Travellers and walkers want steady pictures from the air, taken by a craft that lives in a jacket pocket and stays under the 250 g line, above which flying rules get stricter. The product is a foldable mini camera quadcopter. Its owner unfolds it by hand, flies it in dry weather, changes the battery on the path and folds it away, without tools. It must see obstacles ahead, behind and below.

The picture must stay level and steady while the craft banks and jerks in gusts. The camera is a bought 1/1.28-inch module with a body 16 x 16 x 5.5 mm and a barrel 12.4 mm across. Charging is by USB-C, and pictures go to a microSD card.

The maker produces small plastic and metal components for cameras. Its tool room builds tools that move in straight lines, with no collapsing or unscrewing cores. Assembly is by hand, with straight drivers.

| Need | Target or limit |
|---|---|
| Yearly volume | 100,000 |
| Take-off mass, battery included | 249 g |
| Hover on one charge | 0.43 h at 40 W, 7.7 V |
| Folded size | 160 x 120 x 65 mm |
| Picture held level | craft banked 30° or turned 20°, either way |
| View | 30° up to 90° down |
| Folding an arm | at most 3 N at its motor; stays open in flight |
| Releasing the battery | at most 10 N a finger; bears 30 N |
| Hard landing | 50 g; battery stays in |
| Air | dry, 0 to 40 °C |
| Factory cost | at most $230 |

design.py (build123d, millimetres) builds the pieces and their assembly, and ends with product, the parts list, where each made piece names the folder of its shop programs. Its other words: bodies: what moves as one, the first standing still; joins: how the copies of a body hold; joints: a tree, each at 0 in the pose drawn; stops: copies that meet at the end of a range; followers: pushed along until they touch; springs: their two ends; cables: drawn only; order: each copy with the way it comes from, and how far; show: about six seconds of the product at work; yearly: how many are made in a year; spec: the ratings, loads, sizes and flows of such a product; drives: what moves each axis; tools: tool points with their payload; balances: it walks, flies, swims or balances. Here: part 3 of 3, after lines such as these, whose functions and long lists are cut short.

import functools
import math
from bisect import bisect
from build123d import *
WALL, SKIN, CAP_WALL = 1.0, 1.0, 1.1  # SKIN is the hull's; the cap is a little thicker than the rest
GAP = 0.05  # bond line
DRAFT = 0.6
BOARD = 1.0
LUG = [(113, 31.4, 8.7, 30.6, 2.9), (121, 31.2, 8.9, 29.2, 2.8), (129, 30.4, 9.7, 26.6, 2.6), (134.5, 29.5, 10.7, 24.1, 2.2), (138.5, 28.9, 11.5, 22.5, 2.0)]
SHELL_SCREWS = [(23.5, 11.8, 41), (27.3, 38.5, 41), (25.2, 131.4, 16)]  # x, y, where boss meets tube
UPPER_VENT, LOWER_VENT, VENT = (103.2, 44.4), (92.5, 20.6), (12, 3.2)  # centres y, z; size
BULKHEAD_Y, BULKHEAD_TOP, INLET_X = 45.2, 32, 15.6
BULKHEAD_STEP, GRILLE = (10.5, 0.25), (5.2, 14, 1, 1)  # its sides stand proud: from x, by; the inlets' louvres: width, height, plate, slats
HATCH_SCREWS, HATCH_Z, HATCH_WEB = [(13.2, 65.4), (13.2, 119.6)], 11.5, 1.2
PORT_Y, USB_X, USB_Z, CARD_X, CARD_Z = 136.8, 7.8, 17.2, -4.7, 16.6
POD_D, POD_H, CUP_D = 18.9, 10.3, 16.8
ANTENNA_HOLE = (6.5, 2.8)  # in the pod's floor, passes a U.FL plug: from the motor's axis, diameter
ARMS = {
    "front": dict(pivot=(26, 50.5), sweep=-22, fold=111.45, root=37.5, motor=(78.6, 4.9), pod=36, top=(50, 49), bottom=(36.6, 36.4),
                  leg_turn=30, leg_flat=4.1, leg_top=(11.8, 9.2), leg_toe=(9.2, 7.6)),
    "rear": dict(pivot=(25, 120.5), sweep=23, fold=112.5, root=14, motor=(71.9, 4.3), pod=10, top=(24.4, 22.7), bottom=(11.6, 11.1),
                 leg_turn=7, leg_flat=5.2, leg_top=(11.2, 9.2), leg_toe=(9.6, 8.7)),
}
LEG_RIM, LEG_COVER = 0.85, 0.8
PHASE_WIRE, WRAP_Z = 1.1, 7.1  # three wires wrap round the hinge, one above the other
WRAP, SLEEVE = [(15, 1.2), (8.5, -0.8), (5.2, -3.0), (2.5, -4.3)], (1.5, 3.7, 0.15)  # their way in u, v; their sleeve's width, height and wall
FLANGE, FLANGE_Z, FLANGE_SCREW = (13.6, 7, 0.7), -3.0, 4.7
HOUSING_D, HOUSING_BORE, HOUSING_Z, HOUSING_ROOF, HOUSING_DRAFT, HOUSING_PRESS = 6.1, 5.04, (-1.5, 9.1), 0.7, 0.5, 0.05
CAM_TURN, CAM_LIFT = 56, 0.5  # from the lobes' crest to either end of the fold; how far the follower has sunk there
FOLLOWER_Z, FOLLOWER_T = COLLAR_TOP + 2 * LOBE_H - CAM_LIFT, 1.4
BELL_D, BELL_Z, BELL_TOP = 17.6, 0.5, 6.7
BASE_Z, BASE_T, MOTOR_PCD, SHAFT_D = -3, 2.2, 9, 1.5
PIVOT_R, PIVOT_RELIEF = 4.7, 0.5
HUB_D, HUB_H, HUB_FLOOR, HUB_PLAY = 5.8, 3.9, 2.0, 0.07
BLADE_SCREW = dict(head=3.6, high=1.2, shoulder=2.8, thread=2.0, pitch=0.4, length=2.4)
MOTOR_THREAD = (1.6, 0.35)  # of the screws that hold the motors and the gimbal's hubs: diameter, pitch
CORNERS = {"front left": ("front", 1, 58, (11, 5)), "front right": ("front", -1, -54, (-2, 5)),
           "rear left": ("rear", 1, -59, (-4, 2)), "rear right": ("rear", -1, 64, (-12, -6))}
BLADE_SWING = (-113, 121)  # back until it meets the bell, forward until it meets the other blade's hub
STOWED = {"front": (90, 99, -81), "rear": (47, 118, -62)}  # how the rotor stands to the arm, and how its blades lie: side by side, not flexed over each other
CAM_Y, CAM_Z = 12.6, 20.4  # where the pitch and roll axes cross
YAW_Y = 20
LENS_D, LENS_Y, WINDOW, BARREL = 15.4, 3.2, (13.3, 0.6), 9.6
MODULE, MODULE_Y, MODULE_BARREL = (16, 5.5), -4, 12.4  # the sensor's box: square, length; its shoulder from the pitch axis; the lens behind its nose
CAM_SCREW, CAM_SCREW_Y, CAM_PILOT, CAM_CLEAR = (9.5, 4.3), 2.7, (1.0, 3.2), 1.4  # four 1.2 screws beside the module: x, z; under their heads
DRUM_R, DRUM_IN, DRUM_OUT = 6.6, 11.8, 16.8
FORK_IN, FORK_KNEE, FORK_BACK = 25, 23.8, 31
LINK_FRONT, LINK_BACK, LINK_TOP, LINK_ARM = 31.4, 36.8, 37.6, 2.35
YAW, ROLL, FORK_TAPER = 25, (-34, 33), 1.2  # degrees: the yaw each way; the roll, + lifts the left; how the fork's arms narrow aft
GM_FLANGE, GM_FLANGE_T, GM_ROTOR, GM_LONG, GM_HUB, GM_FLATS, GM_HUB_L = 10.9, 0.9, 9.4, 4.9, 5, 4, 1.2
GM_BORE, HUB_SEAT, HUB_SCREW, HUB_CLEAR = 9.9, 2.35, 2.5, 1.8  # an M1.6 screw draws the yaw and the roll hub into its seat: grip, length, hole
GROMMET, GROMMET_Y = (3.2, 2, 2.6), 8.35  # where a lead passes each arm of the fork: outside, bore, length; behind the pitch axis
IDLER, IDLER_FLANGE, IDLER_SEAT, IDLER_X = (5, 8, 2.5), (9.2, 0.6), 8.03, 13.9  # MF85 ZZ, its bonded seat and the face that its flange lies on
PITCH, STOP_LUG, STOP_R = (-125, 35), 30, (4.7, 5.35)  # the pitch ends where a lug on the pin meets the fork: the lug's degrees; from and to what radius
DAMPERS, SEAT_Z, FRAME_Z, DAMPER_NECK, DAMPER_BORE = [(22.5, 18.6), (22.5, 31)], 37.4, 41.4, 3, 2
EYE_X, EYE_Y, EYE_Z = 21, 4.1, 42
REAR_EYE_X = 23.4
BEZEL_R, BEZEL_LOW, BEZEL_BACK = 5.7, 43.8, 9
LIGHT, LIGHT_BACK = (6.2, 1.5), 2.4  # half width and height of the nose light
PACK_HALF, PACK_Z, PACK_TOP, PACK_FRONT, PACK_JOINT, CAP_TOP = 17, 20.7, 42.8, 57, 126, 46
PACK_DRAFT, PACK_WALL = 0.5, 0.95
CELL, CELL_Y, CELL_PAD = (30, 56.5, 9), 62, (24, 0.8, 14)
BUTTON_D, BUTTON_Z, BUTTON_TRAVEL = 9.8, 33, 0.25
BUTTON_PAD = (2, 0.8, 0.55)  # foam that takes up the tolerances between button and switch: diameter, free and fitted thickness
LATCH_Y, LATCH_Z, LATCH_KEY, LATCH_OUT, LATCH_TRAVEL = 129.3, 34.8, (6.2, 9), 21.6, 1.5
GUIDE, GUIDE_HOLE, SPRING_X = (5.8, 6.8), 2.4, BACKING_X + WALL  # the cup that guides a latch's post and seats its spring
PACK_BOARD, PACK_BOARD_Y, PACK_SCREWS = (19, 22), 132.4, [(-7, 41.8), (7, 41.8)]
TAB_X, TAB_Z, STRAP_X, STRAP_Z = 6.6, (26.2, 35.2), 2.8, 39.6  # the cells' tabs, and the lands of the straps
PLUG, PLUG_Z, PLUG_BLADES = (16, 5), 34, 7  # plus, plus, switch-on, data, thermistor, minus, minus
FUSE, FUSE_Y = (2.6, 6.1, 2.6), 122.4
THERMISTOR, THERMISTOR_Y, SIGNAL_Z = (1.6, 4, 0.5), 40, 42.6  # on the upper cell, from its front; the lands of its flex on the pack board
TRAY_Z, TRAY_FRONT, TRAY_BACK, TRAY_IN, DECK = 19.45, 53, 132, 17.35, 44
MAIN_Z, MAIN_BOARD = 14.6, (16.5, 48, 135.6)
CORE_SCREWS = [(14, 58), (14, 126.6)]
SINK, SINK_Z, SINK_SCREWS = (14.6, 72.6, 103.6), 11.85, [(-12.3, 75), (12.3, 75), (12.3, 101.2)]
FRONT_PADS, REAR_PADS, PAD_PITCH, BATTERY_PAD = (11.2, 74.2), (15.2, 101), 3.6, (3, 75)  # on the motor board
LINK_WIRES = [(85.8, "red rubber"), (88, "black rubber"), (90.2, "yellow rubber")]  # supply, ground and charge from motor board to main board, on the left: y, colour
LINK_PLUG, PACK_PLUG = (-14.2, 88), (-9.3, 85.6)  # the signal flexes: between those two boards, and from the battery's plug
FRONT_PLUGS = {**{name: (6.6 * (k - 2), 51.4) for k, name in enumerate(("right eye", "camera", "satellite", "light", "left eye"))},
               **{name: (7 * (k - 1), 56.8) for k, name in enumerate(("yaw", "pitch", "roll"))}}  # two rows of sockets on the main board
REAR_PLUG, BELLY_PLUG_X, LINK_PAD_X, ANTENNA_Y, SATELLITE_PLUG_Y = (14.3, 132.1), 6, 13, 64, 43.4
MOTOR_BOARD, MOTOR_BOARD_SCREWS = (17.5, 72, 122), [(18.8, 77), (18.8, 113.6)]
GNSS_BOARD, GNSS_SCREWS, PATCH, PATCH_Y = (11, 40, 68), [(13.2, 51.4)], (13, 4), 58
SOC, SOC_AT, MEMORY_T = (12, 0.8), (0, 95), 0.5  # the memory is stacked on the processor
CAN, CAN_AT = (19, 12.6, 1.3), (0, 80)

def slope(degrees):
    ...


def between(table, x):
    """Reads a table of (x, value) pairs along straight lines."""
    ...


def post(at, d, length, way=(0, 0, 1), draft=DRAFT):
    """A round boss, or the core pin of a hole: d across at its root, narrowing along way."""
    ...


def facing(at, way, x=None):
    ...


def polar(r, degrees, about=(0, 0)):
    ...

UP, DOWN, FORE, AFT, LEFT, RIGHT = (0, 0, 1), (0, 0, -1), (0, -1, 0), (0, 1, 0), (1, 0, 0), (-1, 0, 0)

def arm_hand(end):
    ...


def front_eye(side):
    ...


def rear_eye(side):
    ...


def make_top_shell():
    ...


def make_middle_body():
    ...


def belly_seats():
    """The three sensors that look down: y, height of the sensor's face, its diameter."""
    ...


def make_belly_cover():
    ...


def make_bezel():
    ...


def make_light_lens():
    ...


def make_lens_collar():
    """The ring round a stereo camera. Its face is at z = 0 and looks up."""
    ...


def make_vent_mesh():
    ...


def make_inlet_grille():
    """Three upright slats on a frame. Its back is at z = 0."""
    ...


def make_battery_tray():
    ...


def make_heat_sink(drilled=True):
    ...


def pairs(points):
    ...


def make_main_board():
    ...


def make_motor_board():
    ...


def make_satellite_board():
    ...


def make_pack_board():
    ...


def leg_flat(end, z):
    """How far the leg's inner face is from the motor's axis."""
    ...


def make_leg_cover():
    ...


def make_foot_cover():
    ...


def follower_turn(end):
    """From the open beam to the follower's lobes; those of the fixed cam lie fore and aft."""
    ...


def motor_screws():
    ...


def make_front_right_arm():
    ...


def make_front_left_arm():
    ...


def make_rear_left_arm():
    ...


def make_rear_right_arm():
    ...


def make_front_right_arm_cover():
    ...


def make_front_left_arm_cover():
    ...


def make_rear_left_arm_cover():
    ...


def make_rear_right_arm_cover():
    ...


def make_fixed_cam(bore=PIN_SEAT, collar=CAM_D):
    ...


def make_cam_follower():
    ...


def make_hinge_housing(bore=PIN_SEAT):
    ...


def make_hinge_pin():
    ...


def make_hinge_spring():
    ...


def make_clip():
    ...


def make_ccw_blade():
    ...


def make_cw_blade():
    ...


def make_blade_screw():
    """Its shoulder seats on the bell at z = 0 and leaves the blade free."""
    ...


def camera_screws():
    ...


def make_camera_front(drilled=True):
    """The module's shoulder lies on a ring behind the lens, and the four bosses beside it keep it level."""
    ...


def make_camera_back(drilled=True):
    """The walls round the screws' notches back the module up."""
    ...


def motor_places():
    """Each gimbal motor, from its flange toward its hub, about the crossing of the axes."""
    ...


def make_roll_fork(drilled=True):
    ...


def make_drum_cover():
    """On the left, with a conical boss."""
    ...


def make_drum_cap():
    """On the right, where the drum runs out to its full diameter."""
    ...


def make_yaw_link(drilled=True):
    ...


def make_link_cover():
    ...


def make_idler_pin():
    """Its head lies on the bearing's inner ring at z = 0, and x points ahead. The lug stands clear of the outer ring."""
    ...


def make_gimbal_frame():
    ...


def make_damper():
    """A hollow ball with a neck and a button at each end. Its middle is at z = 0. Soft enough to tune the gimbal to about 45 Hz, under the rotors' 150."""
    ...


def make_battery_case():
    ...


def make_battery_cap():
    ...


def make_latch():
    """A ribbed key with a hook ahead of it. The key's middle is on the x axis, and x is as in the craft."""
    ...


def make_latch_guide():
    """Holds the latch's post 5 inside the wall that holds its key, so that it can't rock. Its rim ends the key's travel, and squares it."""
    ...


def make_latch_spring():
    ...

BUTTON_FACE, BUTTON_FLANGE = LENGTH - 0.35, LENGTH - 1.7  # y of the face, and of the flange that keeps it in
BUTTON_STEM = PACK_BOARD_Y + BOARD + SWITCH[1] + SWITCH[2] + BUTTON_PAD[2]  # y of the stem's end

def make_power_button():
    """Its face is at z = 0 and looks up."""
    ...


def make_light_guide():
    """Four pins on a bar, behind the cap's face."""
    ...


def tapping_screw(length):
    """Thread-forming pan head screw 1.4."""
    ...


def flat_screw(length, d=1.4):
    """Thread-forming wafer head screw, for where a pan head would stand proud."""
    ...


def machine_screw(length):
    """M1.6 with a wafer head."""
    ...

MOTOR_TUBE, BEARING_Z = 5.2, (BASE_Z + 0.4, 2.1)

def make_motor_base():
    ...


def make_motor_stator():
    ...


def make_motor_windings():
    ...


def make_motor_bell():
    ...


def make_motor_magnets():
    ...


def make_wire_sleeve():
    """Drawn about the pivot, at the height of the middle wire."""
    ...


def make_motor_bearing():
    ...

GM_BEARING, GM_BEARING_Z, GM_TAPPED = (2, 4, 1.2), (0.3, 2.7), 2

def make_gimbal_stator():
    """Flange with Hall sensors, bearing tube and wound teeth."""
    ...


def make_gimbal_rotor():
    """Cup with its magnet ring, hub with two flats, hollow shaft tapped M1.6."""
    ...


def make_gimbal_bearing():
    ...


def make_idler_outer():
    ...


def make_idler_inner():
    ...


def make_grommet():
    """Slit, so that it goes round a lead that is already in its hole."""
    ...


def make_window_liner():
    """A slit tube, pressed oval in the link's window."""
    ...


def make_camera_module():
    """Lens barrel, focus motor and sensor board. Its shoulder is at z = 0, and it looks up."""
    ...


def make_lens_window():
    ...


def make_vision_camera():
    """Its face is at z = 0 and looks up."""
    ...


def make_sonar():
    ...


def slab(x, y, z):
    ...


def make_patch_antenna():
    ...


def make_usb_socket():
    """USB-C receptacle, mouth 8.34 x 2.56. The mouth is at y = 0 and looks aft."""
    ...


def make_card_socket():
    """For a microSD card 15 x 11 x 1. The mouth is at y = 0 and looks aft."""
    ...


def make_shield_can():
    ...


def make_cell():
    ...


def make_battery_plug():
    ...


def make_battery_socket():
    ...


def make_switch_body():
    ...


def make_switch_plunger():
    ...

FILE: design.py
# ---- Where things lie

class Corner:
    """One arm with its hinge, motor and blades."""

    def __init__(self, name, number):
        self.name, self.number = name, number
        self.end, self.side, self.stands, self.lies = CORNERS[name]
        self.sizes = arm = ARMS[self.end]
        self.hand = self.side * arm_hand(self.end)  # 1: folds clockwise, and its rotor turns the other way
        x, y = arm["pivot"]
        self.heading = arm["sweep"] if self.side > 0 else 180 - arm["sweep"]
        self.arm = Pos(self.side * x, y) * Rot(0, 0, self.heading)
        self.hinge = Pos(self.side * x, y, arm["root"]) * Rot(0, 0, 90)
        self.follower = self.arm * Pos(0, 0, arm["root"]) * Rot(0, 0, self.hand * follower_turn(self.end))
        self.spring = self.follower * Pos(0, 0, FOLLOWER_Z + FOLLOWER_T)
        self.leg = self.arm * Pos(arm["motor"][0], self.hand * arm["motor"][1]) * Rot(0, 0, self.hand * arm["leg_turn"])
        self.motor = self.leg * Pos(0, 0, arm["pod"] + POD_H)
        self.bell = Pos(self.motor.position) * Rot(0, 0, self.stands)
        self.pivots = [self.bell * Rot(0, 0, turn) * Pos(PIVOT_R, 0, BELL_TOP) for turn in (0, 180)]
        self.blades = [pivot * Pos(0, 0, HUB_PLAY) * Rot(0, 0, lie) for pivot, lie in zip(self.pivots, self.lies)]

    def at(self, u, v, z):
        return tuple((self.arm * Pos(u, self.hand * v, z)).position)

    def stowed(self):
        """The rotor turned across the arm, and both blades laid back along it."""
        across, *swings = STOWED[self.end]
        turn = (self.hand * (self.heading - self.stands) + across) % 360
        swings = swings if turn < 180 else swings[::-1]
        return {f"{self.name} rotor": turn % 180, **{f"{self.name} blade {k + 1}": swing - self.hand * lie for k, (swing, lie) in enumerate(zip(swings, self.lies))}}

    def copies(self, piece, count):
        return [f"{piece}-{count * (self.number - 1) + k + 1}" for k in range(count)]


corners = [Corner(name, k + 1) for k, name in enumerate(CORNERS)]
front_left, front_right, rear_left, rear_right = corners
gimbal = Pos(0, CAM_Y, CAM_Z)
gimbal_motors = [gimbal * place for place in motor_places().values()]
collars = [eye_at(s) for eye_at in (front_eye, rear_eye) for s in (1, -1)]
down_eye, sonar, rear_down_eye = (facing((0, y, z), DOWN, LEFT) for y, z, _ in belly_seats())
meshes = [facing((s * x, y, z), (-s, lean_y, lean_z), (s * lean_y, 1, 0)) for (y, z), x, lean_y, lean_z in ((UPPER_VENT, 21.11, -0.02, -0.055), (LOWER_VENT, 20.98, 0.018, 0.075)) for s in (1, -1)]
grilles = [facing((s * INLET_X, BULKHEAD_Y - BULKHEAD_STEP[1] - 0.04, BULKHEAD_TOP - GRILLE[1] / 2), (0, -1, slope(DRAFT)), LEFT) for s in (1, -1)]
pack_board = facing((0, PACK_BOARD_Y, BUTTON_Z), AFT, RIGHT)
cells = Pos(0, CELL_Y, PACK_Z + PACK_WALL + (PACK_JOINT - CELL_Y) * slope(PACK_DRAFT) + GAP) * Rot(-PACK_DRAFT, 0, 0)
thermistor = cells * Pos(0, THERMISTOR_Y, 2 * CELL[2])
latches = [Pos(0, LATCH_Y, LATCH_Z) * Rot(0, turn, 0) for turn in (0, 180)]
idler = facing((-IDLER_X, CAM_Y, CAM_Z), RIGHT, FORE)
SINK_TOP, FUSE_Z = SINK_Z + 1.1, PACK_TOP - PACK_WALL - 0.08 - FUSE[2]

if __name__ == "__main__":
    fixed_cam, follower, housing, pin, hinge_spring, clip = make_fixed_cam(), make_cam_follower(), make_hinge_housing(), make_hinge_pin(), make_hinge_spring(), make_clip()
    base, stator, windings, bell, magnets, bearing = make_motor_base(), make_motor_stator(), make_motor_windings(), make_motor_bell(), make_motor_magnets(), make_motor_bearing()
    ccw_blade, cw_blade, blade_screw, motor_screw = make_ccw_blade(), make_cw_blade(), make_blade_screw(), machine_screw(3)
    gimbal_stator, gimbal_rotor, gimbal_bearing, damper = make_gimbal_stator(), make_gimbal_rotor(), make_gimbal_bearing(), make_damper()
    collar, eye, mesh, cell, latch, latch_spring = make_lens_collar(), make_vision_camera(), make_vent_mesh(), make_cell(), make_latch(), make_latch_spring()
    leg_cover, foot_cover, antenna, sleeve, grommet = make_leg_cover(), make_foot_cover(), slab(3.6, 24, 0.3), make_wire_sleeve(), make_grommet()
    screw, hinge_screw, belly_screw = {length: tapping_screw(length) for length in (4, 5, 7)}, flat_screw(3.5), flat_screw(4)
    camera_screw, hub_screw, grille, latch_guide = flat_screw(5, 1.2), machine_screw(HUB_SCREW), make_inlet_grille(), make_latch_guide()
    assembly = Compound(children=[
        Pos() * make_middle_body(),  # Middle body-1
        Pos() * make_top_shell(),  # Top shell-1
        Pos() * make_belly_cover(),  # Belly cover-1
        *[facing((s * x, y, z - WALL), DOWN) * screw[5] for x, y, z in SHELL_SCREWS for s in (1, -1)],  # Shell screw
        *[facing((x, y, HATCH_Z - HATCH_WEB), DOWN) * belly_screw for x, y in pairs(HATCH_SCREWS)],  # Belly screw
        Pos() * make_bezel(),  # Bezel-1
        Pos() * make_light_lens(),  # Light lens-1
        facing((0, LIGHT_BACK, BEZEL_LOW - LIGHT[1] / 2 - 0.1), AFT, LEFT) * slab(8, 1.2, 0.8),  # Nose light-1
        *[place * collar for place in collars],  # Lens collar
        *[place * eye for place in (*collars, down_eye * Pos(0, 0, 0.2), rear_down_eye * Pos(0, 0, 0.2))],  # Vision camera
        sonar * make_sonar(),  # Height sensor-1
        *[place * mesh for place in meshes],  # Vent mesh
        *[place * grille for place in grilles],  # Inlet grille
        Pos() * make_battery_tray(),  # Battery tray-1
        *[Pos(x, y, MAIN_Z + BOARD + WALL) * screw[5] for x, y in pairs(CORE_SCREWS)],  # Tray screw
        Pos(0, 0, PLUG_Z) * make_battery_plug(),  # Battery plug-1
        Pos(0, 0, MAIN_Z) * make_main_board(),  # Main board-1
        Pos(USB_X, PORT_Y - 0.1, USB_Z) * make_usb_socket(),  # USB socket-1
        Pos(CARD_X, MAIN_BOARD[2], MAIN_Z + BOARD) * make_card_socket(),  # Card socket-1
        Pos(*SOC_AT, MAIN_Z - SOC[1]) * slab(SOC[0], SOC[0], SOC[1]),  # Video processor-1
        Pos(*SOC_AT, MAIN_Z - SOC[1] - MEMORY_T) * slab(SOC[0], SOC[0], MEMORY_T),  # Video memory-1
        Pos(*SOC_AT, SINK_TOP) * slab(SOC[0], SOC[0], MAIN_Z - SOC[1] - MEMORY_T - SINK_TOP),  # Thermal pad-1
        Pos(*CAN_AT, MAIN_Z) * make_shield_can(),  # Shield can-1
        Pos() * make_heat_sink(),  # Heat sink-1
        *[facing((x, y, SINK_Z), DOWN) * screw[7] for x, y in SINK_SCREWS],  # Sink screw
        Pos(0, 0, DECK) * make_motor_board(),  # Motor board-1
        Pos(0, 0, DECK) * make_satellite_board(),  # Satellite board-1
        Pos(0, PATCH_Y, DECK + BOARD) * make_patch_antenna(),  # Patch antenna-1
        *[Pos(x, y, DECK + BOARD) * screw[4] for x, y in pairs(MOTOR_BOARD_SCREWS + GNSS_SCREWS)],  # Board screw
        front_left.arm * make_front_left_arm(),  # Front left arm-1
        front_right.arm * make_front_right_arm(),  # Front right arm-1
        rear_left.arm * make_rear_left_arm(),  # Rear left arm-1
        rear_right.arm * make_rear_right_arm(),  # Rear right arm-1
        front_left.arm * make_front_left_arm_cover(),  # Front left arm cover-1
        front_right.arm * make_front_right_arm_cover(),  # Front right arm cover-1
        rear_left.arm * make_rear_left_arm_cover(),  # Rear left arm cover-1
        rear_right.arm * make_rear_right_arm_cover(),  # Rear right arm cover-1
        *[c.leg * leg_cover for c in corners[:2]],  # Leg cover
        *[c.leg * foot_cover for c in corners[2:]],  # Foot cover
        *[c.leg * facing((leg_flat("front", 18) + LEG_COVER, 0, 18), (1, 0, slope(DRAFT)), AFT) * antenna for c in corners[:2]],  # Antenna
        *[c.arm * Pos(0, 0, c.sizes["root"] + WRAP_Z) * Rot(90 - 90 * c.hand, 0, 0) * sleeve for c in corners],  # Wire sleeve
        *[c.hinge * fixed_cam for c in corners],  # Fixed cam
        *[c.hinge * pin for c in corners],  # Hinge pin
        *[c.follower * follower for c in corners],  # Cam follower
        *[c.follower * housing for c in corners],  # Hinge housing
        *[c.spring * hinge_spring for c in corners],  # Hinge spring
        *[c.hinge * Pos(0, 0, HOUSING_Z[1]) * clip for c in corners],  # Hinge clip
        *[c.hinge * facing((s * FLANGE_SCREW, 0, FLANGE_Z - FLANGE[2]), DOWN) * hinge_screw for c in corners for s in (1, -1)],  # Hinge screw
        *[c.motor * base for c in corners],  # Motor base
        *[c.motor * stator for c in corners],  # Motor stator
        *[c.motor * windings for c in corners],  # Motor windings
        *[c.motor * Pos(0, 0, z) * bearing for c in corners for z in BEARING_Z],  # Motor bearing
        *[c.bell * bell for c in corners],  # Motor bell
        *[c.bell * magnets for c in corners],  # Motor magnets
        *[c.motor * facing((x, y, BASE_Z - WALL), DOWN) * motor_screw for c in corners for x, y in motor_screws()],  # Motor screw
        *[place * cw_blade for c in (front_left, rear_right) for place in c.blades],  # CW blade
        *[place * ccw_blade for c in (front_right, rear_left) for place in c.blades],  # CCW blade
        *[place * blade_screw for c in corners for place in c.pivots],  # Blade screw
        Pos() * make_gimbal_frame(),  # Gimbal frame-1
        *[Pos(x, y, (SEAT_Z + FRAME_Z) / 2) * damper for x, y in pairs(DAMPERS)],  # Damper
        *[place * gimbal_stator for place in gimbal_motors],  # Gimbal stator
        *[place * gimbal_rotor for place in gimbal_motors],  # Gimbal rotor
        *[place * Pos(0, 0, z) * gimbal_bearing for place in gimbal_motors for z in GM_BEARING_Z],  # Gimbal bearing
        gimbal * make_yaw_link(),  # Yaw link-1
        gimbal * make_link_cover(),  # Link cover-1
        gimbal * make_window_liner(),  # Window liner-1
        gimbal * make_roll_fork(),  # Roll fork-1
        *[place * Pos(0, 0, GM_LONG + HUB_SEAT) * hub_screw for place in gimbal_motors[1:]],  # Hub screw
        gimbal * Pos(DRUM_OUT, 0, 0) * make_drum_cover(),  # Drum cover-1
        gimbal * Rot(0, 180, 0) * Pos(DRUM_OUT, 0, 0) * make_drum_cap(),  # Drum cap-1
        idler * make_idler_outer(),  # Idler outer ring-1
        idler * make_idler_inner(),  # Idler inner ring-1
        idler * Pos(0, 0, IDLER_FLANGE[1]) * make_idler_pin(),  # Idler pin-1
        *[gimbal * facing((s * DRUM_IN, GROMMET_Y, 0), (s, 0, 0)) * grommet for s in (1, -1)],  # Grommet
        gimbal * make_camera_front(),  # Camera front-1
        gimbal * make_camera_back(),  # Camera back-1
        *[gimbal * facing((x, CAM_SCREW_Y, z), AFT) * camera_screw for x, z in camera_screws()],  # Camera screw
        gimbal * facing((0, MODULE_Y, 0), FORE, LEFT) * make_camera_module(),  # Camera module-1
        facing((0, LENS_Y + 0.2, CAM_Z), FORE) * make_lens_window(),  # Lens window-1
        Pos() * make_battery_case(),  # Battery case-1
        Pos() * make_battery_cap(),  # Battery cap-1
        *[cells * Pos(0, 0, k * CELL[2]) * cell for k in (0, 1)],  # Cell
        cells * Pos(0, -CELL_PAD[1] / 2, 2) * slab(*CELL_PAD),  # Cell pad-1
        Pos(0, 0, PLUG_Z) * make_battery_socket(),  # Battery socket-1
        pack_board * make_pack_board(),  # Pack board-1
        *[facing((x, PACK_BOARD_Y, z), FORE) * screw[4] for x, z in PACK_SCREWS],  # Pack screw
        pack_board * Pos(0, 0, BOARD) * make_switch_body(),  # Power switch-1
        pack_board * Pos(0, 0, BOARD) * make_switch_plunger(),  # Switch plunger-1
        facing((0, BUTTON_FACE, BUTTON_Z), AFT) * make_power_button(),  # Power button-1
        facing((0, BUTTON_STEM, BUTTON_Z), FORE) * post((0, 0, 0), *BUTTON_PAD[:2], draft=0),  # Button pad-1
        Pos(-STRAP_X, FUSE_Y, FUSE_Z) * slab(*FUSE),  # Pack fuse-1
        thermistor * slab(*THERMISTOR),  # Cell thermistor-1
        Pos() * make_light_guide(),  # Light guide-1
        *[place * latch for place in latches],  # Latch
        *[place * latch_guide for place in latches],  # Latch guide
        *[place * facing((SPRING_X, 0, 0), LEFT) * latch_spring for place in latches],  # Latch spring
    ])


def made(name, material, finish):
    return {name: {"folder": name.lower().replace(" ", "_"), "material": material, "finish": finish}}


def unit(name, parts):
    return {piece: {"bought": name, "material": material, "finish": finish, "grams": grams} for piece, (material, finish, grams) in parts.items()}


def thread(male, start, end, size=MOTOR_THREAD):
    return {"male": male, "d": size[0], "pitch": size[1], "from": start, "to": end}


def numbered(piece, count):
    return [f"{piece}-{k + 1}" for k in range(count)]


def put(copies, way=None, travel=None, **more):
    return {"put": [copies] if isinstance(copies, str) else copies, **({"from": way, "travel": travel} if way else {}), **more}


def lead(d, finish, *runs, side=1):
    """A cable through runs of points, each run on one body; side -1 takes it to the craft's right."""
    points = [(body, Vector(side * x, y, z)) for body, *run in runs for x, y, z in run]
    steps = [b[1] - a[1] for a, b in zip(points, points[1:])]
    ways = [(p / p.length ** 2 + q / q.length ** 2).normalized() for p, q in zip(steps[:1] + steps, steps + steps[-1:])]
    return {"d": d, "finish": finish, "through": [[body, list(point), list(way)] for (body, point), way in zip(points, ways)]}


ORANGE, GRAPHITE, BLACK = "#ff6f1a plastic", "#2b2b2d plastic", "#0d0d0e plastic"
GIMBAL_PAINT = "#1f1f21 paint"
pieces = {
    **made("Middle body", "PC-ABS", ORANGE), **made("Top shell", "PC-ABS", ORANGE), **made("Belly cover", "PC-ABS", ORANGE),
    **made("Bezel", "PC", BLACK), **made("Light lens", "PC", "#a58aa8 plastic"), **made("Lens collar", "PC-ABS", ORANGE),
    **made("Vent mesh", "aluminium 5052-H32", "black anodised"), **made("Inlet grille", "PC-ABS", BLACK), **made("Battery tray", "PC-ABS V0", BLACK), **made("Heat sink", "aluminium A380", "black paint"),
    **{name: made(name, "FR4", "black plastic")[name] for name in ("Main board", "Motor board", "Satellite board", "Pack board")},
    **{name: made(name, "PA6-GF30", GRAPHITE)[name] for c in corners for name in (f"{c.name.capitalize()} arm", f"{c.name.capitalize()} arm cover")},
    **made("Leg cover", "PA6-GF30", GRAPHITE), **made("Foot cover", "PA6-GF30", BLACK),
    **made("CW blade", "PA6-GF30", "#3c3c3e plastic"), **made("CCW blade", "PA6-GF30", "#3c3c3e plastic"), **made("Blade screw", "bolt steel 23MnB4", "blackened steel"),
    **{name: made(name, "stainless steel 420", "stainless steel")[name] for name in ("Fixed cam", "Cam follower", "Hinge housing", "Hinge pin")}, **made("Hinge spring", "spring steel", "steel"),
    **made("Gimbal frame", "PA6-GF30", BLACK), **made("Damper", "silicone", "grey rubber"),
    **{name: made(name, "magnesium AZ91D", GIMBAL_PAINT)[name] for name in ("Yaw link", "Roll fork", "Camera front", "Camera back")},
    **made("Drum cover", "PC-ABS", "#353538 plastic"), **made("Drum cap", "PC-ABS", "#353538 plastic"), **made("Link cover", "PC-ABS", BLACK), **made("Idler pin", "PA6-GF30", BLACK),
    **made("Battery case", "PC-ABS V0", BLACK), **made("Battery cap", "PC-ABS V0", ORANGE), **made("Latch", "acetal (POM)", ORANGE),
    **made("Latch guide", "PC-ABS", BLACK), **made("Latch spring", "stainless steel 304", "stainless steel"), **made("Power button", "PC-ABS", ORANGE), **made("Light guide", "PC", "clear"),
    **{name: {"bought": f"TAPPING 1.4x{length}", "finish": "blackened steel"} for name, length in (
        ("Shell screw", 5), ("Tray screw", 5), ("Sink screw", 7), ("Board screw", 4), ("Pack screw", 4))},
    **{name: {"bought": f"thread-forming wafer head screw {d} x {length}, cross recess", "material": "steel", "finish": "blackened steel", "grams": 0.05,
              "threads": [{"male": True, "d": d, "pitch": -pitch, "from": [0, 0, 0], "to": [0, 0, -length]}]}
       for name, d, pitch, length in (("Hinge screw", 1.4, 0.5, 3.5), ("Belly screw", 1.4, 0.5, 4), ("Camera screw", 1.2, 0.25, 5))},
    "Hinge clip": {"bought": "DIN6799 1.9"},
    **unit("wafer head screw M1.6 x 3, cross recess, with a locking patch", {"Motor screw": ("steel", "blackened steel", 0.07)}),
    **unit("wafer head screw M1.6 x 2.5, cross recess, with a locking patch", {"Hub screw": ("steel", "blackened steel", 0.06)}),
    **unit("brushless outrunner motor 1403, 2800 KV, 7.7 V, 5 A, 9 slots, 12 poles, shaft 1.5, bell tapped M2", {
        "Motor base": ("aluminium 7075", "black anodised", 0.8), "Motor stator": ("silicon steel", "#27352b paint", 1.5), "Motor windings": ("copper", "copper", 1.6),
        "Motor bearing": ("bearing steel", "steel", 0.15), "Motor bell": ("aluminium and steel", "#101011 paint", 2.6), "Motor magnets": ("neodymium", "nickel", 1.0)}),
    **unit("brushless gimbal motor 0702, 5 V 0.4 A, hollow shaft tapped M1.6, with Hall sensors", {
        "Gimbal stator": ("copper on silicon steel", "copper", 0.9), "Gimbal rotor": ("steel and neodymium", "blackened steel", 1.0), "Gimbal bearing": ("bearing steel", "steel", 0.07)}),
    **unit("flanged ball bearing MF85 ZZ, 5 x 8 x 2.5", {"Idler outer ring": ("bearing steel", "steel", 0.26), "Idler inner ring": ("bearing steel", "steel", 0.15)}),
    **unit("camera module, 1/1.28 inch, 50 MP, f/1.9, autofocus, with inertial sensor", {"Camera module": ("glass and plastic", "#15181f plastic", 4.5)}),
    **unit("coated glass window 13.3 x 0.6", {"Lens window": ("glass", "#20242c glass", 0.23)}),
    **unit("vision camera module, 640 x 480, global shutter", {"Vision camera": ("glass and plastic", BLACK, 0.4)}),
    **unit("ultrasonic height sensor 8 mm", {"Height sensor": ("aluminium", "black paint", 0.5)}),
    **unit("status LED strip on flex, 3.3 V 20 mA", {"Nose light": ("polyimide", "white plastic", 0.05)}),
    **unit("strip antenna 2.4 / 5.8 GHz with coaxial lead", {"Antenna": ("copper on polyimide", "copper", 0.1)}),
    **unit("ceramic GNSS patch antenna 13 x 13 x 4", {"Patch antenna": ("ceramic", "#d9cfa8 plastic", 2.9)}),
    **unit("USB-C receptacle, surface mount", {"USB socket": ("stainless steel", "stainless steel", 0.6)}),
    **unit("microSD socket, push-push", {"Card socket": ("stainless steel", "blackened steel", 0.6)}),
    **unit("video and vision processor, package-on-package BGA 12 x 12, 2.5 W", {"Video processor": ("silicon and epoxy", BLACK, 0.3)}),
    **unit("LPDDR3 memory 2 GB, package-on-package 12 x 12", {"Video memory": ("silicon and epoxy", BLACK, 0.2)}),
    **unit("thermal pad 12 x 12 x 0.35, soft", {"Thermal pad": ("silicone", "#58a6e0 rubber", 0.1)}),
    **unit("shield can 19 x 12.6 x 1.3", {"Shield can": ("nickel silver", "nickel", 0.4)}),
    **unit("seven-blade battery plug, 25 A", {"Battery plug": ("PA6 and gilt brass", BLACK, 1.2)}),
    **unit("seven-way battery socket, 25 A", {"Battery socket": ("PA6 and gilt brass", BLACK, 0.9)}),
    **unit("lithium polymer pouch cell 903057, 3.85 V, 2.25 Ah", {"Cell": ("lithium polymer", "aluminium", 34)}),
    **unit("insulating foam pad 24 x 14 x 0.8, self-adhesive", {"Cell pad": ("foam", "black rubber", 0.03)}),
    **unit("braided PET sleeve 3 mm, 14 long", {"Wire sleeve": ("PET", "#1a1a1b plastic", 0.03)}),
    **unit("foam pad, 2 across and 0.8 thick, self-adhesive", {"Button pad": ("foam", "black rubber", 0.01)}),
    **unit("slit polyurethane tube 3.2 x 2", {"Grommet": ("polyurethane rubber", "grey rubber", 0.01)}),
    **unit("slit polyurethane tube 5 x 4.4", {"Window liner": ("polyurethane rubber", "grey rubber", 0.01)}),
    **unit("fuse 25 A 32 V, size 2410", {"Pack fuse": ("ceramic", "white plastic", 0.15)}),
    **unit("film thermistor 10 k NTC, 4 x 1.6 x 0.5, on a flex", {"Cell thermistor": ("polyimide", "#b9772a plastic", 0.01)}),
    **unit("tactile switch 3.6 x 3 x 1.6, surface mount, 1.6 N", {"Power switch": ("PA6", BLACK, 0.03), "Switch plunger": ("PA6", BLACK, 0.01)}),
}
pieces["Wire sleeve"]["flexible"] = True
pieces["Motor screw"]["threads"] = [thread(True, [0, 0, 0], [0, 0, -3])]
pieces["Hub screw"]["threads"] = [thread(True, [0, 0, 0], [0, 0, -HUB_SCREW])]
pieces["Gimbal rotor"]["threads"] = [thread(False, [0, 0, GM_LONG + GM_HUB_L], [0, 0, GM_LONG + GM_HUB_L - GM_TAPPED])]
pieces["Motor base"]["threads"] = [thread(False, [x, y, BASE_Z], [x, y, BASE_Z + BASE_T]) for x, y in motor_screws()]
pieces["Motor bell"]["threads"] = [thread(False, [x, 0, BELL_TOP - PIVOT_RELIEF], [x, 0, BELL_TOP - BLADE_SCREW["length"]], (BLADE_SCREW["thread"], BLADE_SCREW["pitch"])) for x in (PIVOT_R, -PIVOT_R)]
pieces["Blade screw"]["threads"] = [thread(True, [0, 0, -BLADE_SCREW["pitch"]], [0, 0, -BLADE_SCREW["length"]], (BLADE_SCREW["thread"], BLADE_SCREW["pitch"]))]  # set with thread-locking compound

pitch_motor, roll_motor, yaw_motor = ([f"Gimbal stator-{k}", f"Gimbal bearing-{2 * k - 1}", f"Gimbal bearing-{2 * k}", f"Gimbal rotor-{k}"] for k in (1, 2, 3))
bodies = {
    "airframe": ["Middle body-1"],
    "yaw link": ["Yaw link-1", "Link cover-1", "Window liner-1", "Hub screw-2", yaw_motor[3], *roll_motor[:3]],
    "roll fork": ["Roll fork-1", "Hub screw-1", "Drum cover-1", "Drum cap-1", "Grommet-1", "Grommet-2", "Idler outer ring-1", roll_motor[3], *pitch_motor[:3]],
    "camera": ["Camera front-1", "Camera back-1", *numbered("Camera screw", 4), "Camera module-1", "Lens window-1", "Idler pin-1", "Idler inner ring-1", pitch_motor[3]],
    "battery": ["Battery case-1", "Battery cap-1", "Cell-1", "Cell-2", "Cell pad-1", "Cell thermistor-1", "Pack fuse-1", "Battery socket-1", "Pack board-1", "Pack screw-1", "Pack screw-2", "Power switch-1", "Light guide-1",
                *numbered("Latch guide", 2), *numbered("Latch spring", 2)],
    "left latch": ["Latch-1"], "right latch": ["Latch-2"], "power button": ["Power button-1", "Button pad-1", "Switch plunger-1"],
}
joints = [
    {"name": "gimbal yaw", "type": "hinge", "on": "airframe", "moves": "yaw link", "at": [0, YAW_Y, LINK_TOP], "axis": UP, "range": [-YAW, YAW]},
    {"name": "gimbal roll", "type": "hinge", "on": "yaw link", "moves": "roll fork", "at": [0, FORK_BACK, CAM_Z], "axis": FORE, "range": list(ROLL)},
    {"name": "gimbal pitch", "type": "hinge", "on": "roll fork", "moves": "camera", "at": [0, CAM_Y, CAM_Z], "axis": RIGHT, "range": list(PITCH)},
    {"name": "battery", "type": "slide", "on": "airframe", "moves": "battery", "at": [0, PACK_JOINT, PLUG_Z], "axis": AFT, "range": [0, 85], "comes_out": True,
     "after": {"left latch": LATCH_TRAVEL, "right latch": LATCH_TRAVEL}, "holds_by": ["Latch-1", "Battery tray-1"]},
    *({"name": name, "type": "slide", "on": "battery", "moves": name, "at": [s * PACK_HALF, LATCH_Y, LATCH_Z], "axis": [-s, 0, 0], "range": [0, LATCH_TRAVEL]} for name, s in (("left latch", 1), ("right latch", -1))),
    {"name": "power button", "type": "slide", "on": "battery", "moves": "power button", "at": [0, BUTTON_FACE, BUTTON_Z], "axis": FORE, "range": [0, BUTTON_TRAVEL], "holds_by": ["Switch plunger-1", "Power switch-1"]},
]
stops = [
    *({"joint": "gimbal yaw", "at": at, "between": ["Yaw link-1", "Gimbal frame-1"]} for at in (-YAW, YAW)),
    *({"joint": "gimbal roll", "at": at, "between": ["Roll fork-1", "Yaw link-1"]} for at in ROLL),
    *({"joint": "gimbal pitch", "at": at, "between": ["Idler pin-1", "Roll fork-1"]} for at in PITCH),
    {"joint": "battery", "at": 0, "between": ["Battery socket-1", "Battery plug-1"]},
    {"joint": "power button", "at": 0, "between": ["Power button-1", "Battery cap-1"]},
    {"joint": "power button", "at": BUTTON_TRAVEL, "between": ["Switch plunger-1", "Power switch-1"]},
    *({"joint": name, "at": at, "between": [f"Latch-{k}", other]} for k, name in ((1, "left latch"), (2, "right latch")) for at, other in ((0, "Battery cap-1"), (LATCH_TRAVEL, f"Latch guide-{k}"))),
]
springs = [{"copy": f"Latch spring-{k}", "from": ["battery", [s * SPRING_X, LATCH_Y, LATCH_Z]], "to": [name, [s * (LATCH_OUT - WALL), LATCH_Y, LATCH_Z]]} for k, name, s in ((1, "left latch", 1), (2, "right latch", -1))]
# Gimbal motors: 8 mN m an ampere, 0.25 A steady and 0.4 A at most
drives = [{"joint": f"gimbal {axis}", "by": [motor[0], motor[3]], "rated": 0.002, "peak": 0.003, "speed": 100} for axis, motor in (("yaw", yaw_motor), ("roll", roll_motor), ("pitch", pitch_motor))]

joins = [
    ["Bezel-1", "Middle body-1", "glue"], ["Light lens-1", "Middle body-1", "glue"], ["Nose light-1", "Light lens-1", "glue"],
    *([f"Lens collar-{k}", seat, "glue"] for k, seat in ((1, "Bezel-1"), (2, "Bezel-1"), (3, "Middle body-1"), (4, "Middle body-1"))),
    *([f"Vision camera-{k}", f"Lens collar-{k}" if k < 5 else "Belly cover-1", "glue"] for k in range(1, 7)), ["Height sensor-1", "Belly cover-1", "glue"],
    *([f"Vent mesh-{k}", "Top shell-1" if k < 3 else "Middle body-1", "glue"] for k in range(1, 5)), *([part, "Middle body-1", "glue"] for part in numbered("Inlet grille", 2)),
    *([part, "Main board-1", "solder"] for part in ("USB socket-1", "Card socket-1", "Video processor-1", "Shield can-1")),
    ["Video memory-1", "Video processor-1", "solder"], ["Thermal pad-1", "Video memory-1", "glue"], ["Patch antenna-1", "Satellite board-1", "glue"], ["Battery plug-1", "Battery tray-1", "glue"],
    *([damper, other, "snap"] for damper in numbered("Damper", 4) for other in ("Gimbal frame-1", "Middle body-1")),
    [yaw_motor[0], "Gimbal frame-1", "glue"], [roll_motor[0], "Yaw link-1", "glue"],
    [pitch_motor[0], "Roll fork-1", "glue"], [pitch_motor[3], "Camera front-1", "glue"], ["Link cover-1", "Yaw link-1", "glue"], ["Window liner-1", "Yaw link-1", "glue"],
    *([part, "Roll fork-1", "glue"] for part in ("Drum cover-1", "Drum cap-1", *numbered("Grommet", 2), "Idler outer ring-1")),
    ["Idler pin-1", "Camera front-1", "glue"], ["Idler inner ring-1", "Idler pin-1", "glue"], ["Camera module-1", "Camera front-1", "glue"], ["Lens window-1", "Camera front-1", "glue"],
    ["Battery cap-1", "Battery case-1", "glue"], ["Cell-1", "Battery case-1", "glue"], ["Cell-2", "Cell-1", "glue"], ["Cell pad-1", "Cell-1", "glue"], ["Battery socket-1", "Battery case-1", "glue"],
    ["Power switch-1", "Pack board-1", "solder"], ["Light guide-1", "Battery cap-1", "glue"], ["Button pad-1", "Power button-1", "glue"], ["Pack fuse-1", "Battery case-1", "glue"],
    ["Cell thermistor-1", "Cell-2", "glue"], *([part, "Battery cap-1", "glue"] for part in numbered("Latch guide", 2)),
]
followers, fit_arms, fit_blades = [], [], []
for c in corners:
    n, arm, cover = c.number, f"{c.name.capitalize()} arm-1", f"{c.name.capitalize()} arm cover-1"
    leg_covers = [f"Leg cover-{n}", f"Antenna-{n}"] if c.end == "front" else [f"Foot cover-{n - 2}"]
    stands = [f"Motor base-{n}", f"Motor stator-{n}", f"Motor windings-{n}", *c.copies("Motor bearing", 2)]
    turns = [f"Motor bell-{n}", f"Motor magnets-{n}"]
    blade_copies = [f"{'CCW' if c.hand > 0 else 'CW'} blade-{k + 2 * (c.end == 'rear')}" for k in (1, 2)]
    root, folded, fold, rotor, cam = c.sizes["root"], c.sizes["fold"], f"{c.name} fold", f"{c.name} rotor", f"{c.name} cam"
    bodies[f"{c.name} arm"] = [arm, cover, *leg_covers, *stands, *c.copies("Motor screw", 3), f"Wire sleeve-{n}", f"Hinge housing-{n}", f"Hinge spring-{n}"]
    bodies[rotor] = turns + c.copies("Blade screw", 2)
    bodies[cam] = [f"Cam follower-{n}"]
    behind = corners[n + 1] if c.end == "front" else None  # the rear arm folds first
    first = {**behind.stowed(), f"{behind.name} fold": behind.sizes["fold"]} if behind else {}
    joints += [
        {"name": fold, "type": "hinge", "on": "airframe", "moves": f"{c.name} arm", "at": c.at(0, 0, root), "axis": [0, 0, -c.hand], "range": [0, folded],
         "after": {**first, **c.stowed()}, "holds_by": [f"Cam follower-{n}", f"Fixed cam-{n}"], "lifted": True},
        {"name": cam, "type": "slide", "on": f"{c.name} arm", "moves": cam, "at": c.at(0, 0, root + FOLLOWER_Z), "axis": UP, "range": [-0.03, CAM_LIFT]},
        {"name": rotor, "type": "hinge", "on": f"{c.name} arm", "moves": rotor, "at": list(c.bell.position), "axis": [0, 0, c.hand]},
    ]
    for k, (copy, pivot, lie) in enumerate(zip(blade_copies, c.pivots, c.lies)):
        blade, swing = f"{c.name} blade {k + 1}", [end - c.hand * lie for end in BLADE_SWING]
        bodies[blade] = [copy]
        joints.append({"name": blade, "type": "hinge", "on": rotor, "moves": blade, "at": list(pivot.position), "axis": [0, 0, c.hand], "range": swing, "holds_by": "load"})
    stops += [{"joint": fold, "at": at, "between": [arm, "Middle body-1"]} for at in (0, folded)]
    followers.append({"joint": cam, "between": [f"Cam follower-{n}", f"Fixed cam-{n}"], "toward": -1})
    springs.append({"copy": f"Hinge spring-{n}", "from": [f"{c.name} arm", c.at(0, 0, root + HOUSING_Z[1] - HOUSING_ROOF)], "to": [cam, list(c.spring.position)]})
    # 2800 KV gives 3.4 mN m an ampere: 3 A steady, 5 A at most, 16,000 rpm
    drives.append({"joint": rotor, "by": [stands[1], turns[0]], "rated": 0.010, "peak": 0.017, "speed": 96000})
    joins += [[cover, arm, "glue"], [f"Wire sleeve-{n}", arm, "glue"], [leg_covers[0], arm, "glue"], *([part, leg_covers[0], "glue"] for part in leg_covers[1:]),
              [f"Hinge housing-{n}", arm, "press"], [f"Hinge pin-{n}", f"Fixed cam-{n}", "glue"], [f"Hinge clip-{n}", f"Hinge pin-{n}", "snap"]]
    inward = list(c.leg.position - (c.leg * Pos(1, 0, 0)).position)
    fit_arms += [
        {"group": f"{c.name} leg cover", "steps": [put(leg_covers[0]), *(put(part, [-v for v in inward], 5) for part in leg_covers[1:])]},
        {"group": f"{c.name} arm", "steps": [put(arm), put(f"@{c.name} leg cover", inward, 5), put(stands + turns, UP, 12), put(c.copies("Motor screw", 3), DOWN, 14), put(f"Wire sleeve-{n}", DOWN, 12), put(cover, DOWN, 8)]},
        {"group": f"{c.name} pivot", "steps": [put(f"Fixed cam-{n}"), put(f"Hinge pin-{n}", DOWN, 18)]},
        {"group": f"{c.name} hinge", "steps": [put(f"@{c.name} pivot"), put(f"Cam follower-{n}", UP, 13), put(f"Hinge spring-{n}", UP, 11), put(f"Hinge housing-{n}", UP, 15), put(f"Hinge clip-{n}", FORE, 5)]},
        put(f"@{c.name} arm", UP, 45), put(f"@{c.name} hinge", DOWN, 22), put(c.copies("Hinge screw", 2), DOWN, 10),
    ]
    fit_blades += [put(blade_copies, UP, 10), put(c.copies("Blade screw", 2), UP, 10)]

# The main board lies open until every lead from the arms, the nose and the tail is plugged in; only then does the tray cover it.
order = [
    put("Middle body-1"), put("Vent mesh-3", RIGHT, 6), put("Vent mesh-4", LEFT, 6), put(numbered("Inlet grille", 2), FORE, 4),
    *fit_arms,
    {"group": "main board", "steps": [put("Main board-1"), put("USB socket-1", UP, 5), put("Card socket-1", UP, 5), put(["Video processor-1", "Shield can-1"], DOWN, 5),
                                      put("Video memory-1", DOWN, 5), put("Thermal pad-1", DOWN, 5)]},
    put("@main board", path=[[0, -1.2, 0], [0, 0, 45]]),
    # The gimbal is built from the top down, each hub's screw while a driver reaches it. Its leads are laid in plug first, the slit grommets and liner after them.
    {"group": "camera", "steps": [put("Camera front-1"), put("Camera module-1", AFT, 15), put("Lens window-1", FORE, 5), put("Camera back-1", AFT, 12), put(numbered("Camera screw", 4), AFT, 12)]},
    {"group": "gimbal", "steps": [put("Gimbal frame-1"), put(yaw_motor, UP, 10), put(numbered("Damper", 4), DOWN, 8), put("Yaw link-1", DOWN, 8), put("Hub screw-2", DOWN, 6),
                                  put(roll_motor, AFT, 10), put("Roll fork-1", FORE, 30), put("Hub screw-1", FORE, 8), put(["Idler outer ring-1", "Idler inner ring-1"], RIGHT, 8),
                                  put("@camera", FORE, 25), put(pitch_motor, LEFT, 10), put("Idler pin-1", RIGHT, 10), put("Grommet-1", LEFT, 6), put("Grommet-2", RIGHT, 6),
                                  put("Window liner-1", AFT, 8), put("Link cover-1", AFT, 5)]},
    put("@gimbal", path=[[0, 0, 2.5], [0, 3.5, 0], [0, 0, 40]]), put("Drum cover-1", LEFT, 5), put("Drum cap-1", RIGHT, 5),
    {"group": "light", "steps": [put("Light lens-1"), put("Nose light-1", AFT, 4)]}, put("@light", UP, 8),
    {"group": "bezel", "steps": [put("Bezel-1"), put(["Lens collar-1", "Lens collar-2"], FORE, 8), put(["Vision camera-1", "Vision camera-2"], FORE, 8)]}, put("@bezel", FORE, 14),
    put(["Lens collar-3", "Lens collar-4"], AFT, 8), put(["Vision camera-3", "Vision camera-4"], AFT, 8),
    {"group": "tray", "steps": [put("Battery tray-1"), put("Battery plug-1", UP, 16)]}, put("@tray", UP, 40), put(numbered("Tray screw", 4), UP, 35),
    put("Heat sink-1", DOWN, 10), put(numbered("Sink screw", 3), DOWN, 10),
    {"group": "satellite board", "steps": [put("Satellite board-1"), put("Patch antenna-1", UP, 8)]},
    put("Motor board-1", UP, 10), put("@satellite board", UP, 10), put(numbered("Board screw", 6), UP, 10),
    {"group": "top", "steps": [put("Top shell-1"), put("Vent mesh-1", RIGHT, 6), put("Vent mesh-2", LEFT, 6)]}, put("@top", UP, 45), put(numbered("Shell screw", 6), DOWN, 14),
    # The sensors' flexes are long enough to be plugged in with the cover lying beside its opening.
    {"group": "belly", "steps": [put("Belly cover-1"), put(["Vision camera-5", "Vision camera-6", "Height sensor-1"], DOWN, 8)]}, put("@belly", DOWN, 10), put(numbered("Belly screw", 4), DOWN, 8),
    *fit_blades,
    {"group": "pack board", "steps": [put("Pack board-1"), put(["Power switch-1", "Switch plunger-1"], AFT, 5)]},
    *({"group": name, "steps": [put(f"Latch-{k}"), put(f"Latch spring-{k}", way, 12), put(f"Latch guide-{k}", way, 5)]} for k, name, way in ((1, "left latch", RIGHT), (2, "right latch", LEFT))),
    {"group": "cap", "steps": [put("Battery cap-1"), put(["Power button-1", "Light guide-1"], FORE, 15), put("Button pad-1", FORE, 15), put("@pack board", FORE, 15), put(numbered("Pack screw", 2), FORE, 12),
                               put("@left latch", FORE, 15), put("@right latch", FORE, 15)]},
    {"group": "cells", "steps": [put("Cell-1"), put("Cell-2", UP, 10), put("Cell pad-1", FORE, 5), put("Cell thermistor-1", UP, 5)]},
    # Tabs, straps and flex are soldered to the pack board with the cap 15 off, and fold up as it is shut.
    {"group": "battery", "steps": [put("Battery case-1"), put("Battery socket-1", AFT, 72), put("@cells", AFT, 68), put("Pack fuse-1", AFT, 8), put("@cap", AFT, 15)]},
    put("@battery", AFT, 85),  # the ramps of the hooks press both latches in
]


def round_hinge(c, z):
    """Into the sleeve and along it. Folding unwinds 8 mm, which bow into the shoulder beside the battery."""
    way = Edge.make_spline([Vector(*point) for point in WRAP])
    return [c.at(u, v, c.sizes["root"] + z) for u, v, _ in ((24, 1.4, 0), *(way @ t for t in (0, 0.25, 0.5, 0.75, 1)))]


def phase_wire(c, k):
    """One of a motor's three wires, k = -1, 0 or 1: side by side at the motor, one above the other at the hinge."""
    (reach, offset), pitch = c.sizes["motor"], PHASE_WIRE + 0.05
    v, low, z = 3.1 + k * pitch, c.sizes["pod"] + POD_H + BASE_Z + 0.4, c.sizes["root"] + WRAP_Z + k * pitch
    in_arm = [c.at(reach - math.sqrt(7.2 ** 2 - (v - offset) ** 2), v, low), c.at(reach - 12, v, low), c.at(reach - 24, v - 1.3, low + 0.5 * k), *round_hinge(c, WRAP_Z + k * pitch)]
    if c.end == "front":
        x, y = FRONT_PADS[0] - k * PAD_PITCH, FRONT_PADS[1]
        in_body = [(19.2 - 0.6 * k, 60.2 - 0.4 * k, 45.8 + 0.8 * k), (14.6 - 1.6 * k, 66.5, 46), (x + 0.3, y - 2.5, WIRE_Z + 0.15), (x, y, WIRE_Z)]
    else:
        x, y = REAR_PADS[0], REAR_PADS[1] + k * PAD_PITCH
        in_body = [(19.9, 110.4, z + 0.9), (19.5, 105.4 + 0.8 * k, 26 + 0.8 * k), (19.7, y + 0.8, 33), *over_edge(x, y)[::-1]]
    return lead(PHASE_WIRE, "black rubber", (f"{c.name} arm", *in_arm), ("airframe", *[(c.side * x, y, z) for x, y, z in in_body]))


def over_edge(x, y):
    """From a pad on the motor board over its edge, and down beside the battery."""
    return [(x - 0.8, y, WIRE_Z), (16.6, y, WIRE_Z + 0.25), (18.3, y, WIRE_Z - 0.15), (19.6, y, 44.1), (20.2, y, 42), (20.1, y, 39)]


def under_tray(y, z):
    """Down beside the tray, and round its corner to the main board."""
    return [(19.5, y, 30), (19.4, y, 22), (18.4, y, 18.6), (15.6, y, z + 0.3), (LINK_PAD_X, y, z)]


def antenna_lead(c):
    reach, z = c.sizes["motor"][0], c.sizes["pod"]
    in_leg = [tuple((c.leg * Pos(x, c.hand * y, z + up)).position) for x, y, up in ((5.6, 0, -6), (6.4, 0, -2), (ANTENNA_HOLE[0], 0, 1), (4, 0, 4), (0, 0.9, 4.2), (-3.2, 3.4, 4.2))]
    in_body = [(20.2, 59.6, 41), (19.5, 62, 36.5), *under_tray(ANTENNA_Y, MAIN_TOP + 1.25)]
    return lead(0.8, "grey rubber", (f"{c.name} arm", *in_leg, c.at(reach - 10, 3.4, z + 4.2), c.at(reach - 24, 1.6, z + 4.6), *round_hinge(c, 4.9)), ("airframe", *[(c.side * x, y, z) for x, y, z in in_body]))


def in_gimbal(*points):
    return [(x, CAM_Y + y, CAM_Z + z) for x, y, z in points]


def through_fork(side, x):
    """From the drum through the arm's grommet, along the fork's back, and out of the notch in its roof at x."""
    arm = [(16.2, 6), (15.1, 7.9), (12.9, GROMMET_Y + 0.2), (11.1, 9.3), (9.4, 11.3), (6.8, 13.4)]
    return in_gimbal(*[(side * across, y, 0) for across, y in arm], (side * 3, 14.3, 1.8), (x, 14.6, 5), (x, 16.2, 7.1))


def up_link(x):
    """Through the link's window and up its channel, where the slack for the roll axis lies."""
    return in_gimbal((x, 19.4, 7.6), (x, 22.2, 8.8), (x, 23, 12), (x, 22.4, 15.6))


def yaw_loop(x):
    """The slack for the yaw axis, and for the dampers."""
    return [(x, 33.2, 41.5), *((x, *polar(3.2, a, (35.3, 46.3))) for a in range(180, -1, -45)), (x, 39.2, 41)]


def folded_from_board(x, z):
    """From the pack board toward the cells, in a fold that lets the cap lie 15 off while it is soldered."""
    return [(x, y, up) for y, up in ((PACK_BOARD_Y, z), (131, z - 1.2), (130.4, 35), (130, 30.4), (128.8, 29), (127.6, 30.4), (127.2, 35), (126.8, 39.4), (FUSE_Y + FUSE[1] / 2, 40.5))]


def over_cells(x):
    return [(x, y, z) for y, z in ((66, 40.7), (62, 40.6), (60.2, 39), (60, PLUG_Z + PLUG[1] / 2))]


def cell_tab(x, z, land):
    """Pleated, for the same reason. It leaves its cell at the height z."""
    pleats = ((CELL_Y + CELL[1], 0), (120, 0.9), (121.6, 3.5), (123.3, 0), (125, -3.5), (126.7, 0), (128.4, 3.5), (130.2, 0.9), (PACK_BOARD_Y, 0))
    return lead(0.3, "copper", ("battery", *[(x, y, between([(pleats[0][0], z), (PACK_BOARD_Y, land)], y) + up) for y, up in pleats]))


def battery_wire(side):
    """One of the twisted pair, which climbs from the plug on the left, far from the compass. Plus is side 1."""
    way = Edge.make_spline([Vector(point) for point in ((8.4, 46, 37), (12, 44.6, 39.6), (14.3, 45, 44), (14.6, 49.6, 47.9), (14.4, 58, 49), (12.6, 65.2, 48.9), (7.4, 69, 48.2))])
    twist = []
    for t in (k / 16 for k in range(17)):
        x, y, _ = Rot(0, 0, 260 + 680 * t).x_axis.direction * side * (BATTERY_WIRE / 2 + 0.05)
        twist.append(tuple(Plane(way @ t, x_dir=(way % t).cross(Vector(1, 0, -1)), z_dir=way % t).from_local_coords((x, y))))
    start = [(-5.2, TRAY_FRONT - 2, PLUG_Z), (-2.4, 48.6, 35), (2.6, 46.8, 36)] if side > 0 else [(5.2, TRAY_FRONT - 2, PLUG_Z)]
    end = [] if side > 0 else [(1.4, 71, 47.2)]
    return lead(BATTERY_WIRE, "red rubber" if side > 0 else "black rubber", ("airframe", *start, *twist, *end, (side * BATTERY_PAD[0], BATTERY_PAD[1], WIRE_Z + 0.25)))


def belly_flex(y, z):
    """From a sensor's back in a loop to the right, 28 long, to its socket under the main board."""
    loop = [(0, y, z), (-1.2, y, z + 0.5), (-5, y, 12.9), (-9.4, y, 12.2), (-10.6, y, 13.1), (-9.4, y, 14), (-4, y, 14.2), (2, y, 14.2), (BELLY_PLUG_X, y, MAIN_Z - 0.6)]
    return lead(0.2, FLEX, ("airframe", *loop))


def to_socket(name):
    """Down ahead of the tray to a socket at the main board's front; to the second row between those of the first."""
    x, y = FRONT_PLUGS[name]
    if y < TRAY_FRONT:
        return [(x, 49, 25), (x, 49.8, 19), (x, y, MAIN_TOP + 0.6)]
    between_x = x + (3.3 if x <= 0 else 2.2)
    return [(between_x, 49, 25), (between_x, 50, 19), (between_x, 53, 17.2), (x, y, MAIN_TOP + 0.6)]


def over_bulkhead(x, name):
    return [(x, 43, 37.5), (x, 47.6, 33.2), *to_socket(name)]


WIRE_Z, MAIN_TOP, FLEX, BATTERY_WIRE = DECK + BOARD + PHASE_WIRE / 2, MAIN_Z + BOARD, "#b9772a plastic", 1.6
#   Pack 7.7 V, 8.8 V when full, 2.25 Ah, 22 A at most: cell tabs > pack board (protection, balancer, gauge, button) > two straps 3.6 x 0.3, a 25 A fuse in the plus one
#     > socket > plug > a twisted pair of 18 AWG > main switch on the motor board.
#     The button works that switch, which cuts all drives and converters. Its line, the gauge's data and the cells' thermistor go by flex: pack board > socket, plug > motor board > main board.
#   7.7 V, 4 x 5 A on the motor board: four three-phase bridges, each with a shunt > three 24 AWG wires each > rotor motors, sensorless.
#   7.7 V, 2 A: motor board > two wires down the left side > 3 A fuse on the main board; the throttle link is in the flex down the right side.
#   5 V, 2 A from the main board's converter: three gimbal drivers, 0.4 A each > a flex each, with the Hall sensors' lines > yaw, roll and pitch motor.
#   1.2 V, 1.5 A from a second converter, and 1.8 V, 0.2 A: the video processor and its memory.
#   3.3 V, 1.6 A from a third: flight controller, inertial sensor, radio and card; camera by a bundle of micro-coax through the pitch axis;
#     six vision cameras, height sensor, nose light and satellite board by a flex each. The two antennas have a coaxial lead each.
#   The gimbal's leads end in plugs 2.2 x 1.2 that lie in line with them, and pass the idler pin, the fork's arms and the link's window.
cables = [
    *(phase_wire(c, k) for c in corners for k in (-1, 0, 1)),
    *(antenna_lead(c) for c in corners[:2]),
    battery_wire(1), battery_wire(-1),
    lead(0.2, FLEX, ("airframe", (0, TRAY_FRONT - 2, 35.6), (-1, 49.6, 37.4), (-7, 47, 39.6), (-12.2, 46, 42), (-12.8, 46.8, 45.6), (-12.2, 50.4, 47.2), (-11, 58, 47.4), (-9.8, 68, 47.6), (-9.4, 79, 47.2),
                     (*PACK_PLUG, DECK + BOARD + 0.6))),
    *(lead(1, finish, ("airframe", *over_edge(REAR_PADS[0], y), *under_tray(y, MAIN_TOP + 0.5))) for y, finish in LINK_WIRES),
    lead(0.2, FLEX, ("airframe", *over_edge(0.8 - LINK_PLUG[0], LINK_PLUG[1]), *under_tray(LINK_PLUG[1], MAIN_TOP + 0.6)[:-1], (-LINK_PLUG[0], LINK_PLUG[1], MAIN_TOP + 0.6)), side=-1),
    lead(0.3, FLEX, ("airframe", (0, SATELLITE_PLUG_Y, DECK + BOARD + 0.7), (0, 40.4, 45.7), (0, 38.8, 44), (-0.3, 40, 41.2), *over_bulkhead(-0.8, "satellite"))),
    lead(0.2, FLEX, ("airframe", (2, 3.2, 43), (2, 8, 44), (2, 15, 46), (2, 32, 44), *over_bulkhead(2, "light"))),
    *(lead(0.2, FLEX, ("airframe", (EYE_X - 1.5, EYE_Y + 4.2, EYE_Z), (18.6, 12, 43.5), (17.5, 19, 46), (17, 29.5, 45.2), (16.8, 33.6, 44), (16.3, 37, 41.5), *over_bulkhead(15, "left eye")), side=s) for s in (1, -1)),
    *(lead(0.2, FLEX, ("airframe", (REAR_EYE_X - 2, LUG[-1][0] - 4.1, 17.6), (20.4, 132.8, 17.8), (17.4, 132.2, 17.6), (*REAR_PLUG, MAIN_TOP + 0.6)), side=s) for s in (1, -1)),
    *(belly_flex(y, z + deep) for (y, z, _), deep in zip(belly_seats(), (4, 4.6, 4))),
    lead(0.9, "black rubber", ("camera", *in_gimbal((-MODULE[0] / 2, -0.6, 0), (-10.5, -0.7, 0))), ("roll fork", *in_gimbal((-13.8, -0.6, 0), (-16, 0.4, 0), (-16.8, 2.8, 0)), *through_fork(-1, -0.8)),
         ("yaw link", *up_link(-0.8)), ("airframe", *yaw_loop(-3.5), *over_bulkhead(-4, "camera"))),
    lead(0.2, FLEX, ("roll fork", *in_gimbal((16.6, 2.6, 0)), *through_fork(1, 0.8)), ("yaw link", *up_link(0.8)), ("airframe", *yaw_loop(3.2), *over_bulkhead(3.4, "pitch"))),
    lead(0.2, FLEX, ("yaw link", *in_gimbal((1.3, 23.4, 3.4), (1.3, 23.5, 7), (2.2, 23.2, 12), (2.2, 22.4, 15.6))), ("airframe", *yaw_loop(4.6), *over_bulkhead(5, "roll"))),
    lead(0.2, FLEX, ("airframe", (-1.5, YAW_Y + 3, LINK_TOP + GM_LONG + 0.1), (-1.5, YAW_Y + 7, 43.8), (-1.5, 35, 43), *over_bulkhead(-2.5, "yaw"))),
    *(cell_tab(-TAB_X, z, z) for z in TAB_Z), *(cell_tab(TAB_X, z, TAB_Z[0] + up) for z, up in zip(TAB_Z, (-1, 1))),  # minus and plus; the two middle tabs share a land
    # The plus strap, on the right, with the fuse in it; the minus strap; the signal flex, with the thermistor on it
    lead(0.3, FLEX, ("battery", *folded_from_board(-STRAP_X, STRAP_Z))),
    lead(0.3, FLEX, ("battery", (-STRAP_X, FUSE_Y - FUSE[1] / 2, 40.6), (-STRAP_X, 116, 40.6), *over_cells(-STRAP_X))),
    lead(0.3, FLEX, ("battery", *folded_from_board(STRAP_X, STRAP_Z), (STRAP_X, 116, 40.6), *over_cells(STRAP_X))),
    lead(0.2, FLEX, ("battery", *folded_from_board(0, SIGNAL_Z), (0, 116, 40.4), tuple((thermistor * Pos(0, THERMISTOR[1] / 2, 0.3)).position))),
    lead(0.2, FLEX, ("battery", tuple((thermistor * Pos(0, -THERMISTOR[1] / 2, 0.3)).position), (0, 90, 40.5), *over_cells(0))),
]


def flight(turns, seconds, yaw, roll, pitch):
    return {"move": {**{f"{c.name} rotor": 360 * turns for c in corners}, "gimbal yaw": yaw, "gimbal roll": roll, "gimbal pitch": pitch}, "seconds": seconds, "steady": True}


def folding(arms, shut):
    return {"move": {f"{c.name} fold": c.sizes["fold"] * shut for c in arms}, "seconds": 0.7}


stowed = {joint: angle for c in corners for joint, angle in c.stowed().items()}
show = [
    {"move": stowed, "seconds": 0.6}, folding(corners[2:], True), folding(corners[:2], True), folding(corners[:2], False), folding(corners[2:], False), {"move": dict.fromkeys(stowed, 0), "seconds": 0.6},
    flight(2, 1.2, 0, 0, -90), flight(4, 0.9, 22, 0, -20), flight(6, 0.9, -22, 0, 0), flight(8, 0.7, 0, 28, 10), flight(10, 0.7, 0, -28, 0), flight(12, 0.7, 0, 0, 0),
]

product = {
    "name": "Folding camera quadcopter, 249 g",
    "yearly": 100000,
    "pieces": pieces, "bodies": bodies, "joins": joins, "joints": joints, "stops": stops, "followers": followers, "springs": springs, "drives": drives,
    "tools": [{"on": "Camera front-1", "at": [0, LENS_Y, CAM_Z], "payload_kg": 0}],
    "balances": True,
    "cables": cables,
    "order": order,
    "show": show,
    "spec": {"grams": 249, "volts": 7.7, "watts": 40, "run_hours": 0.43},
}
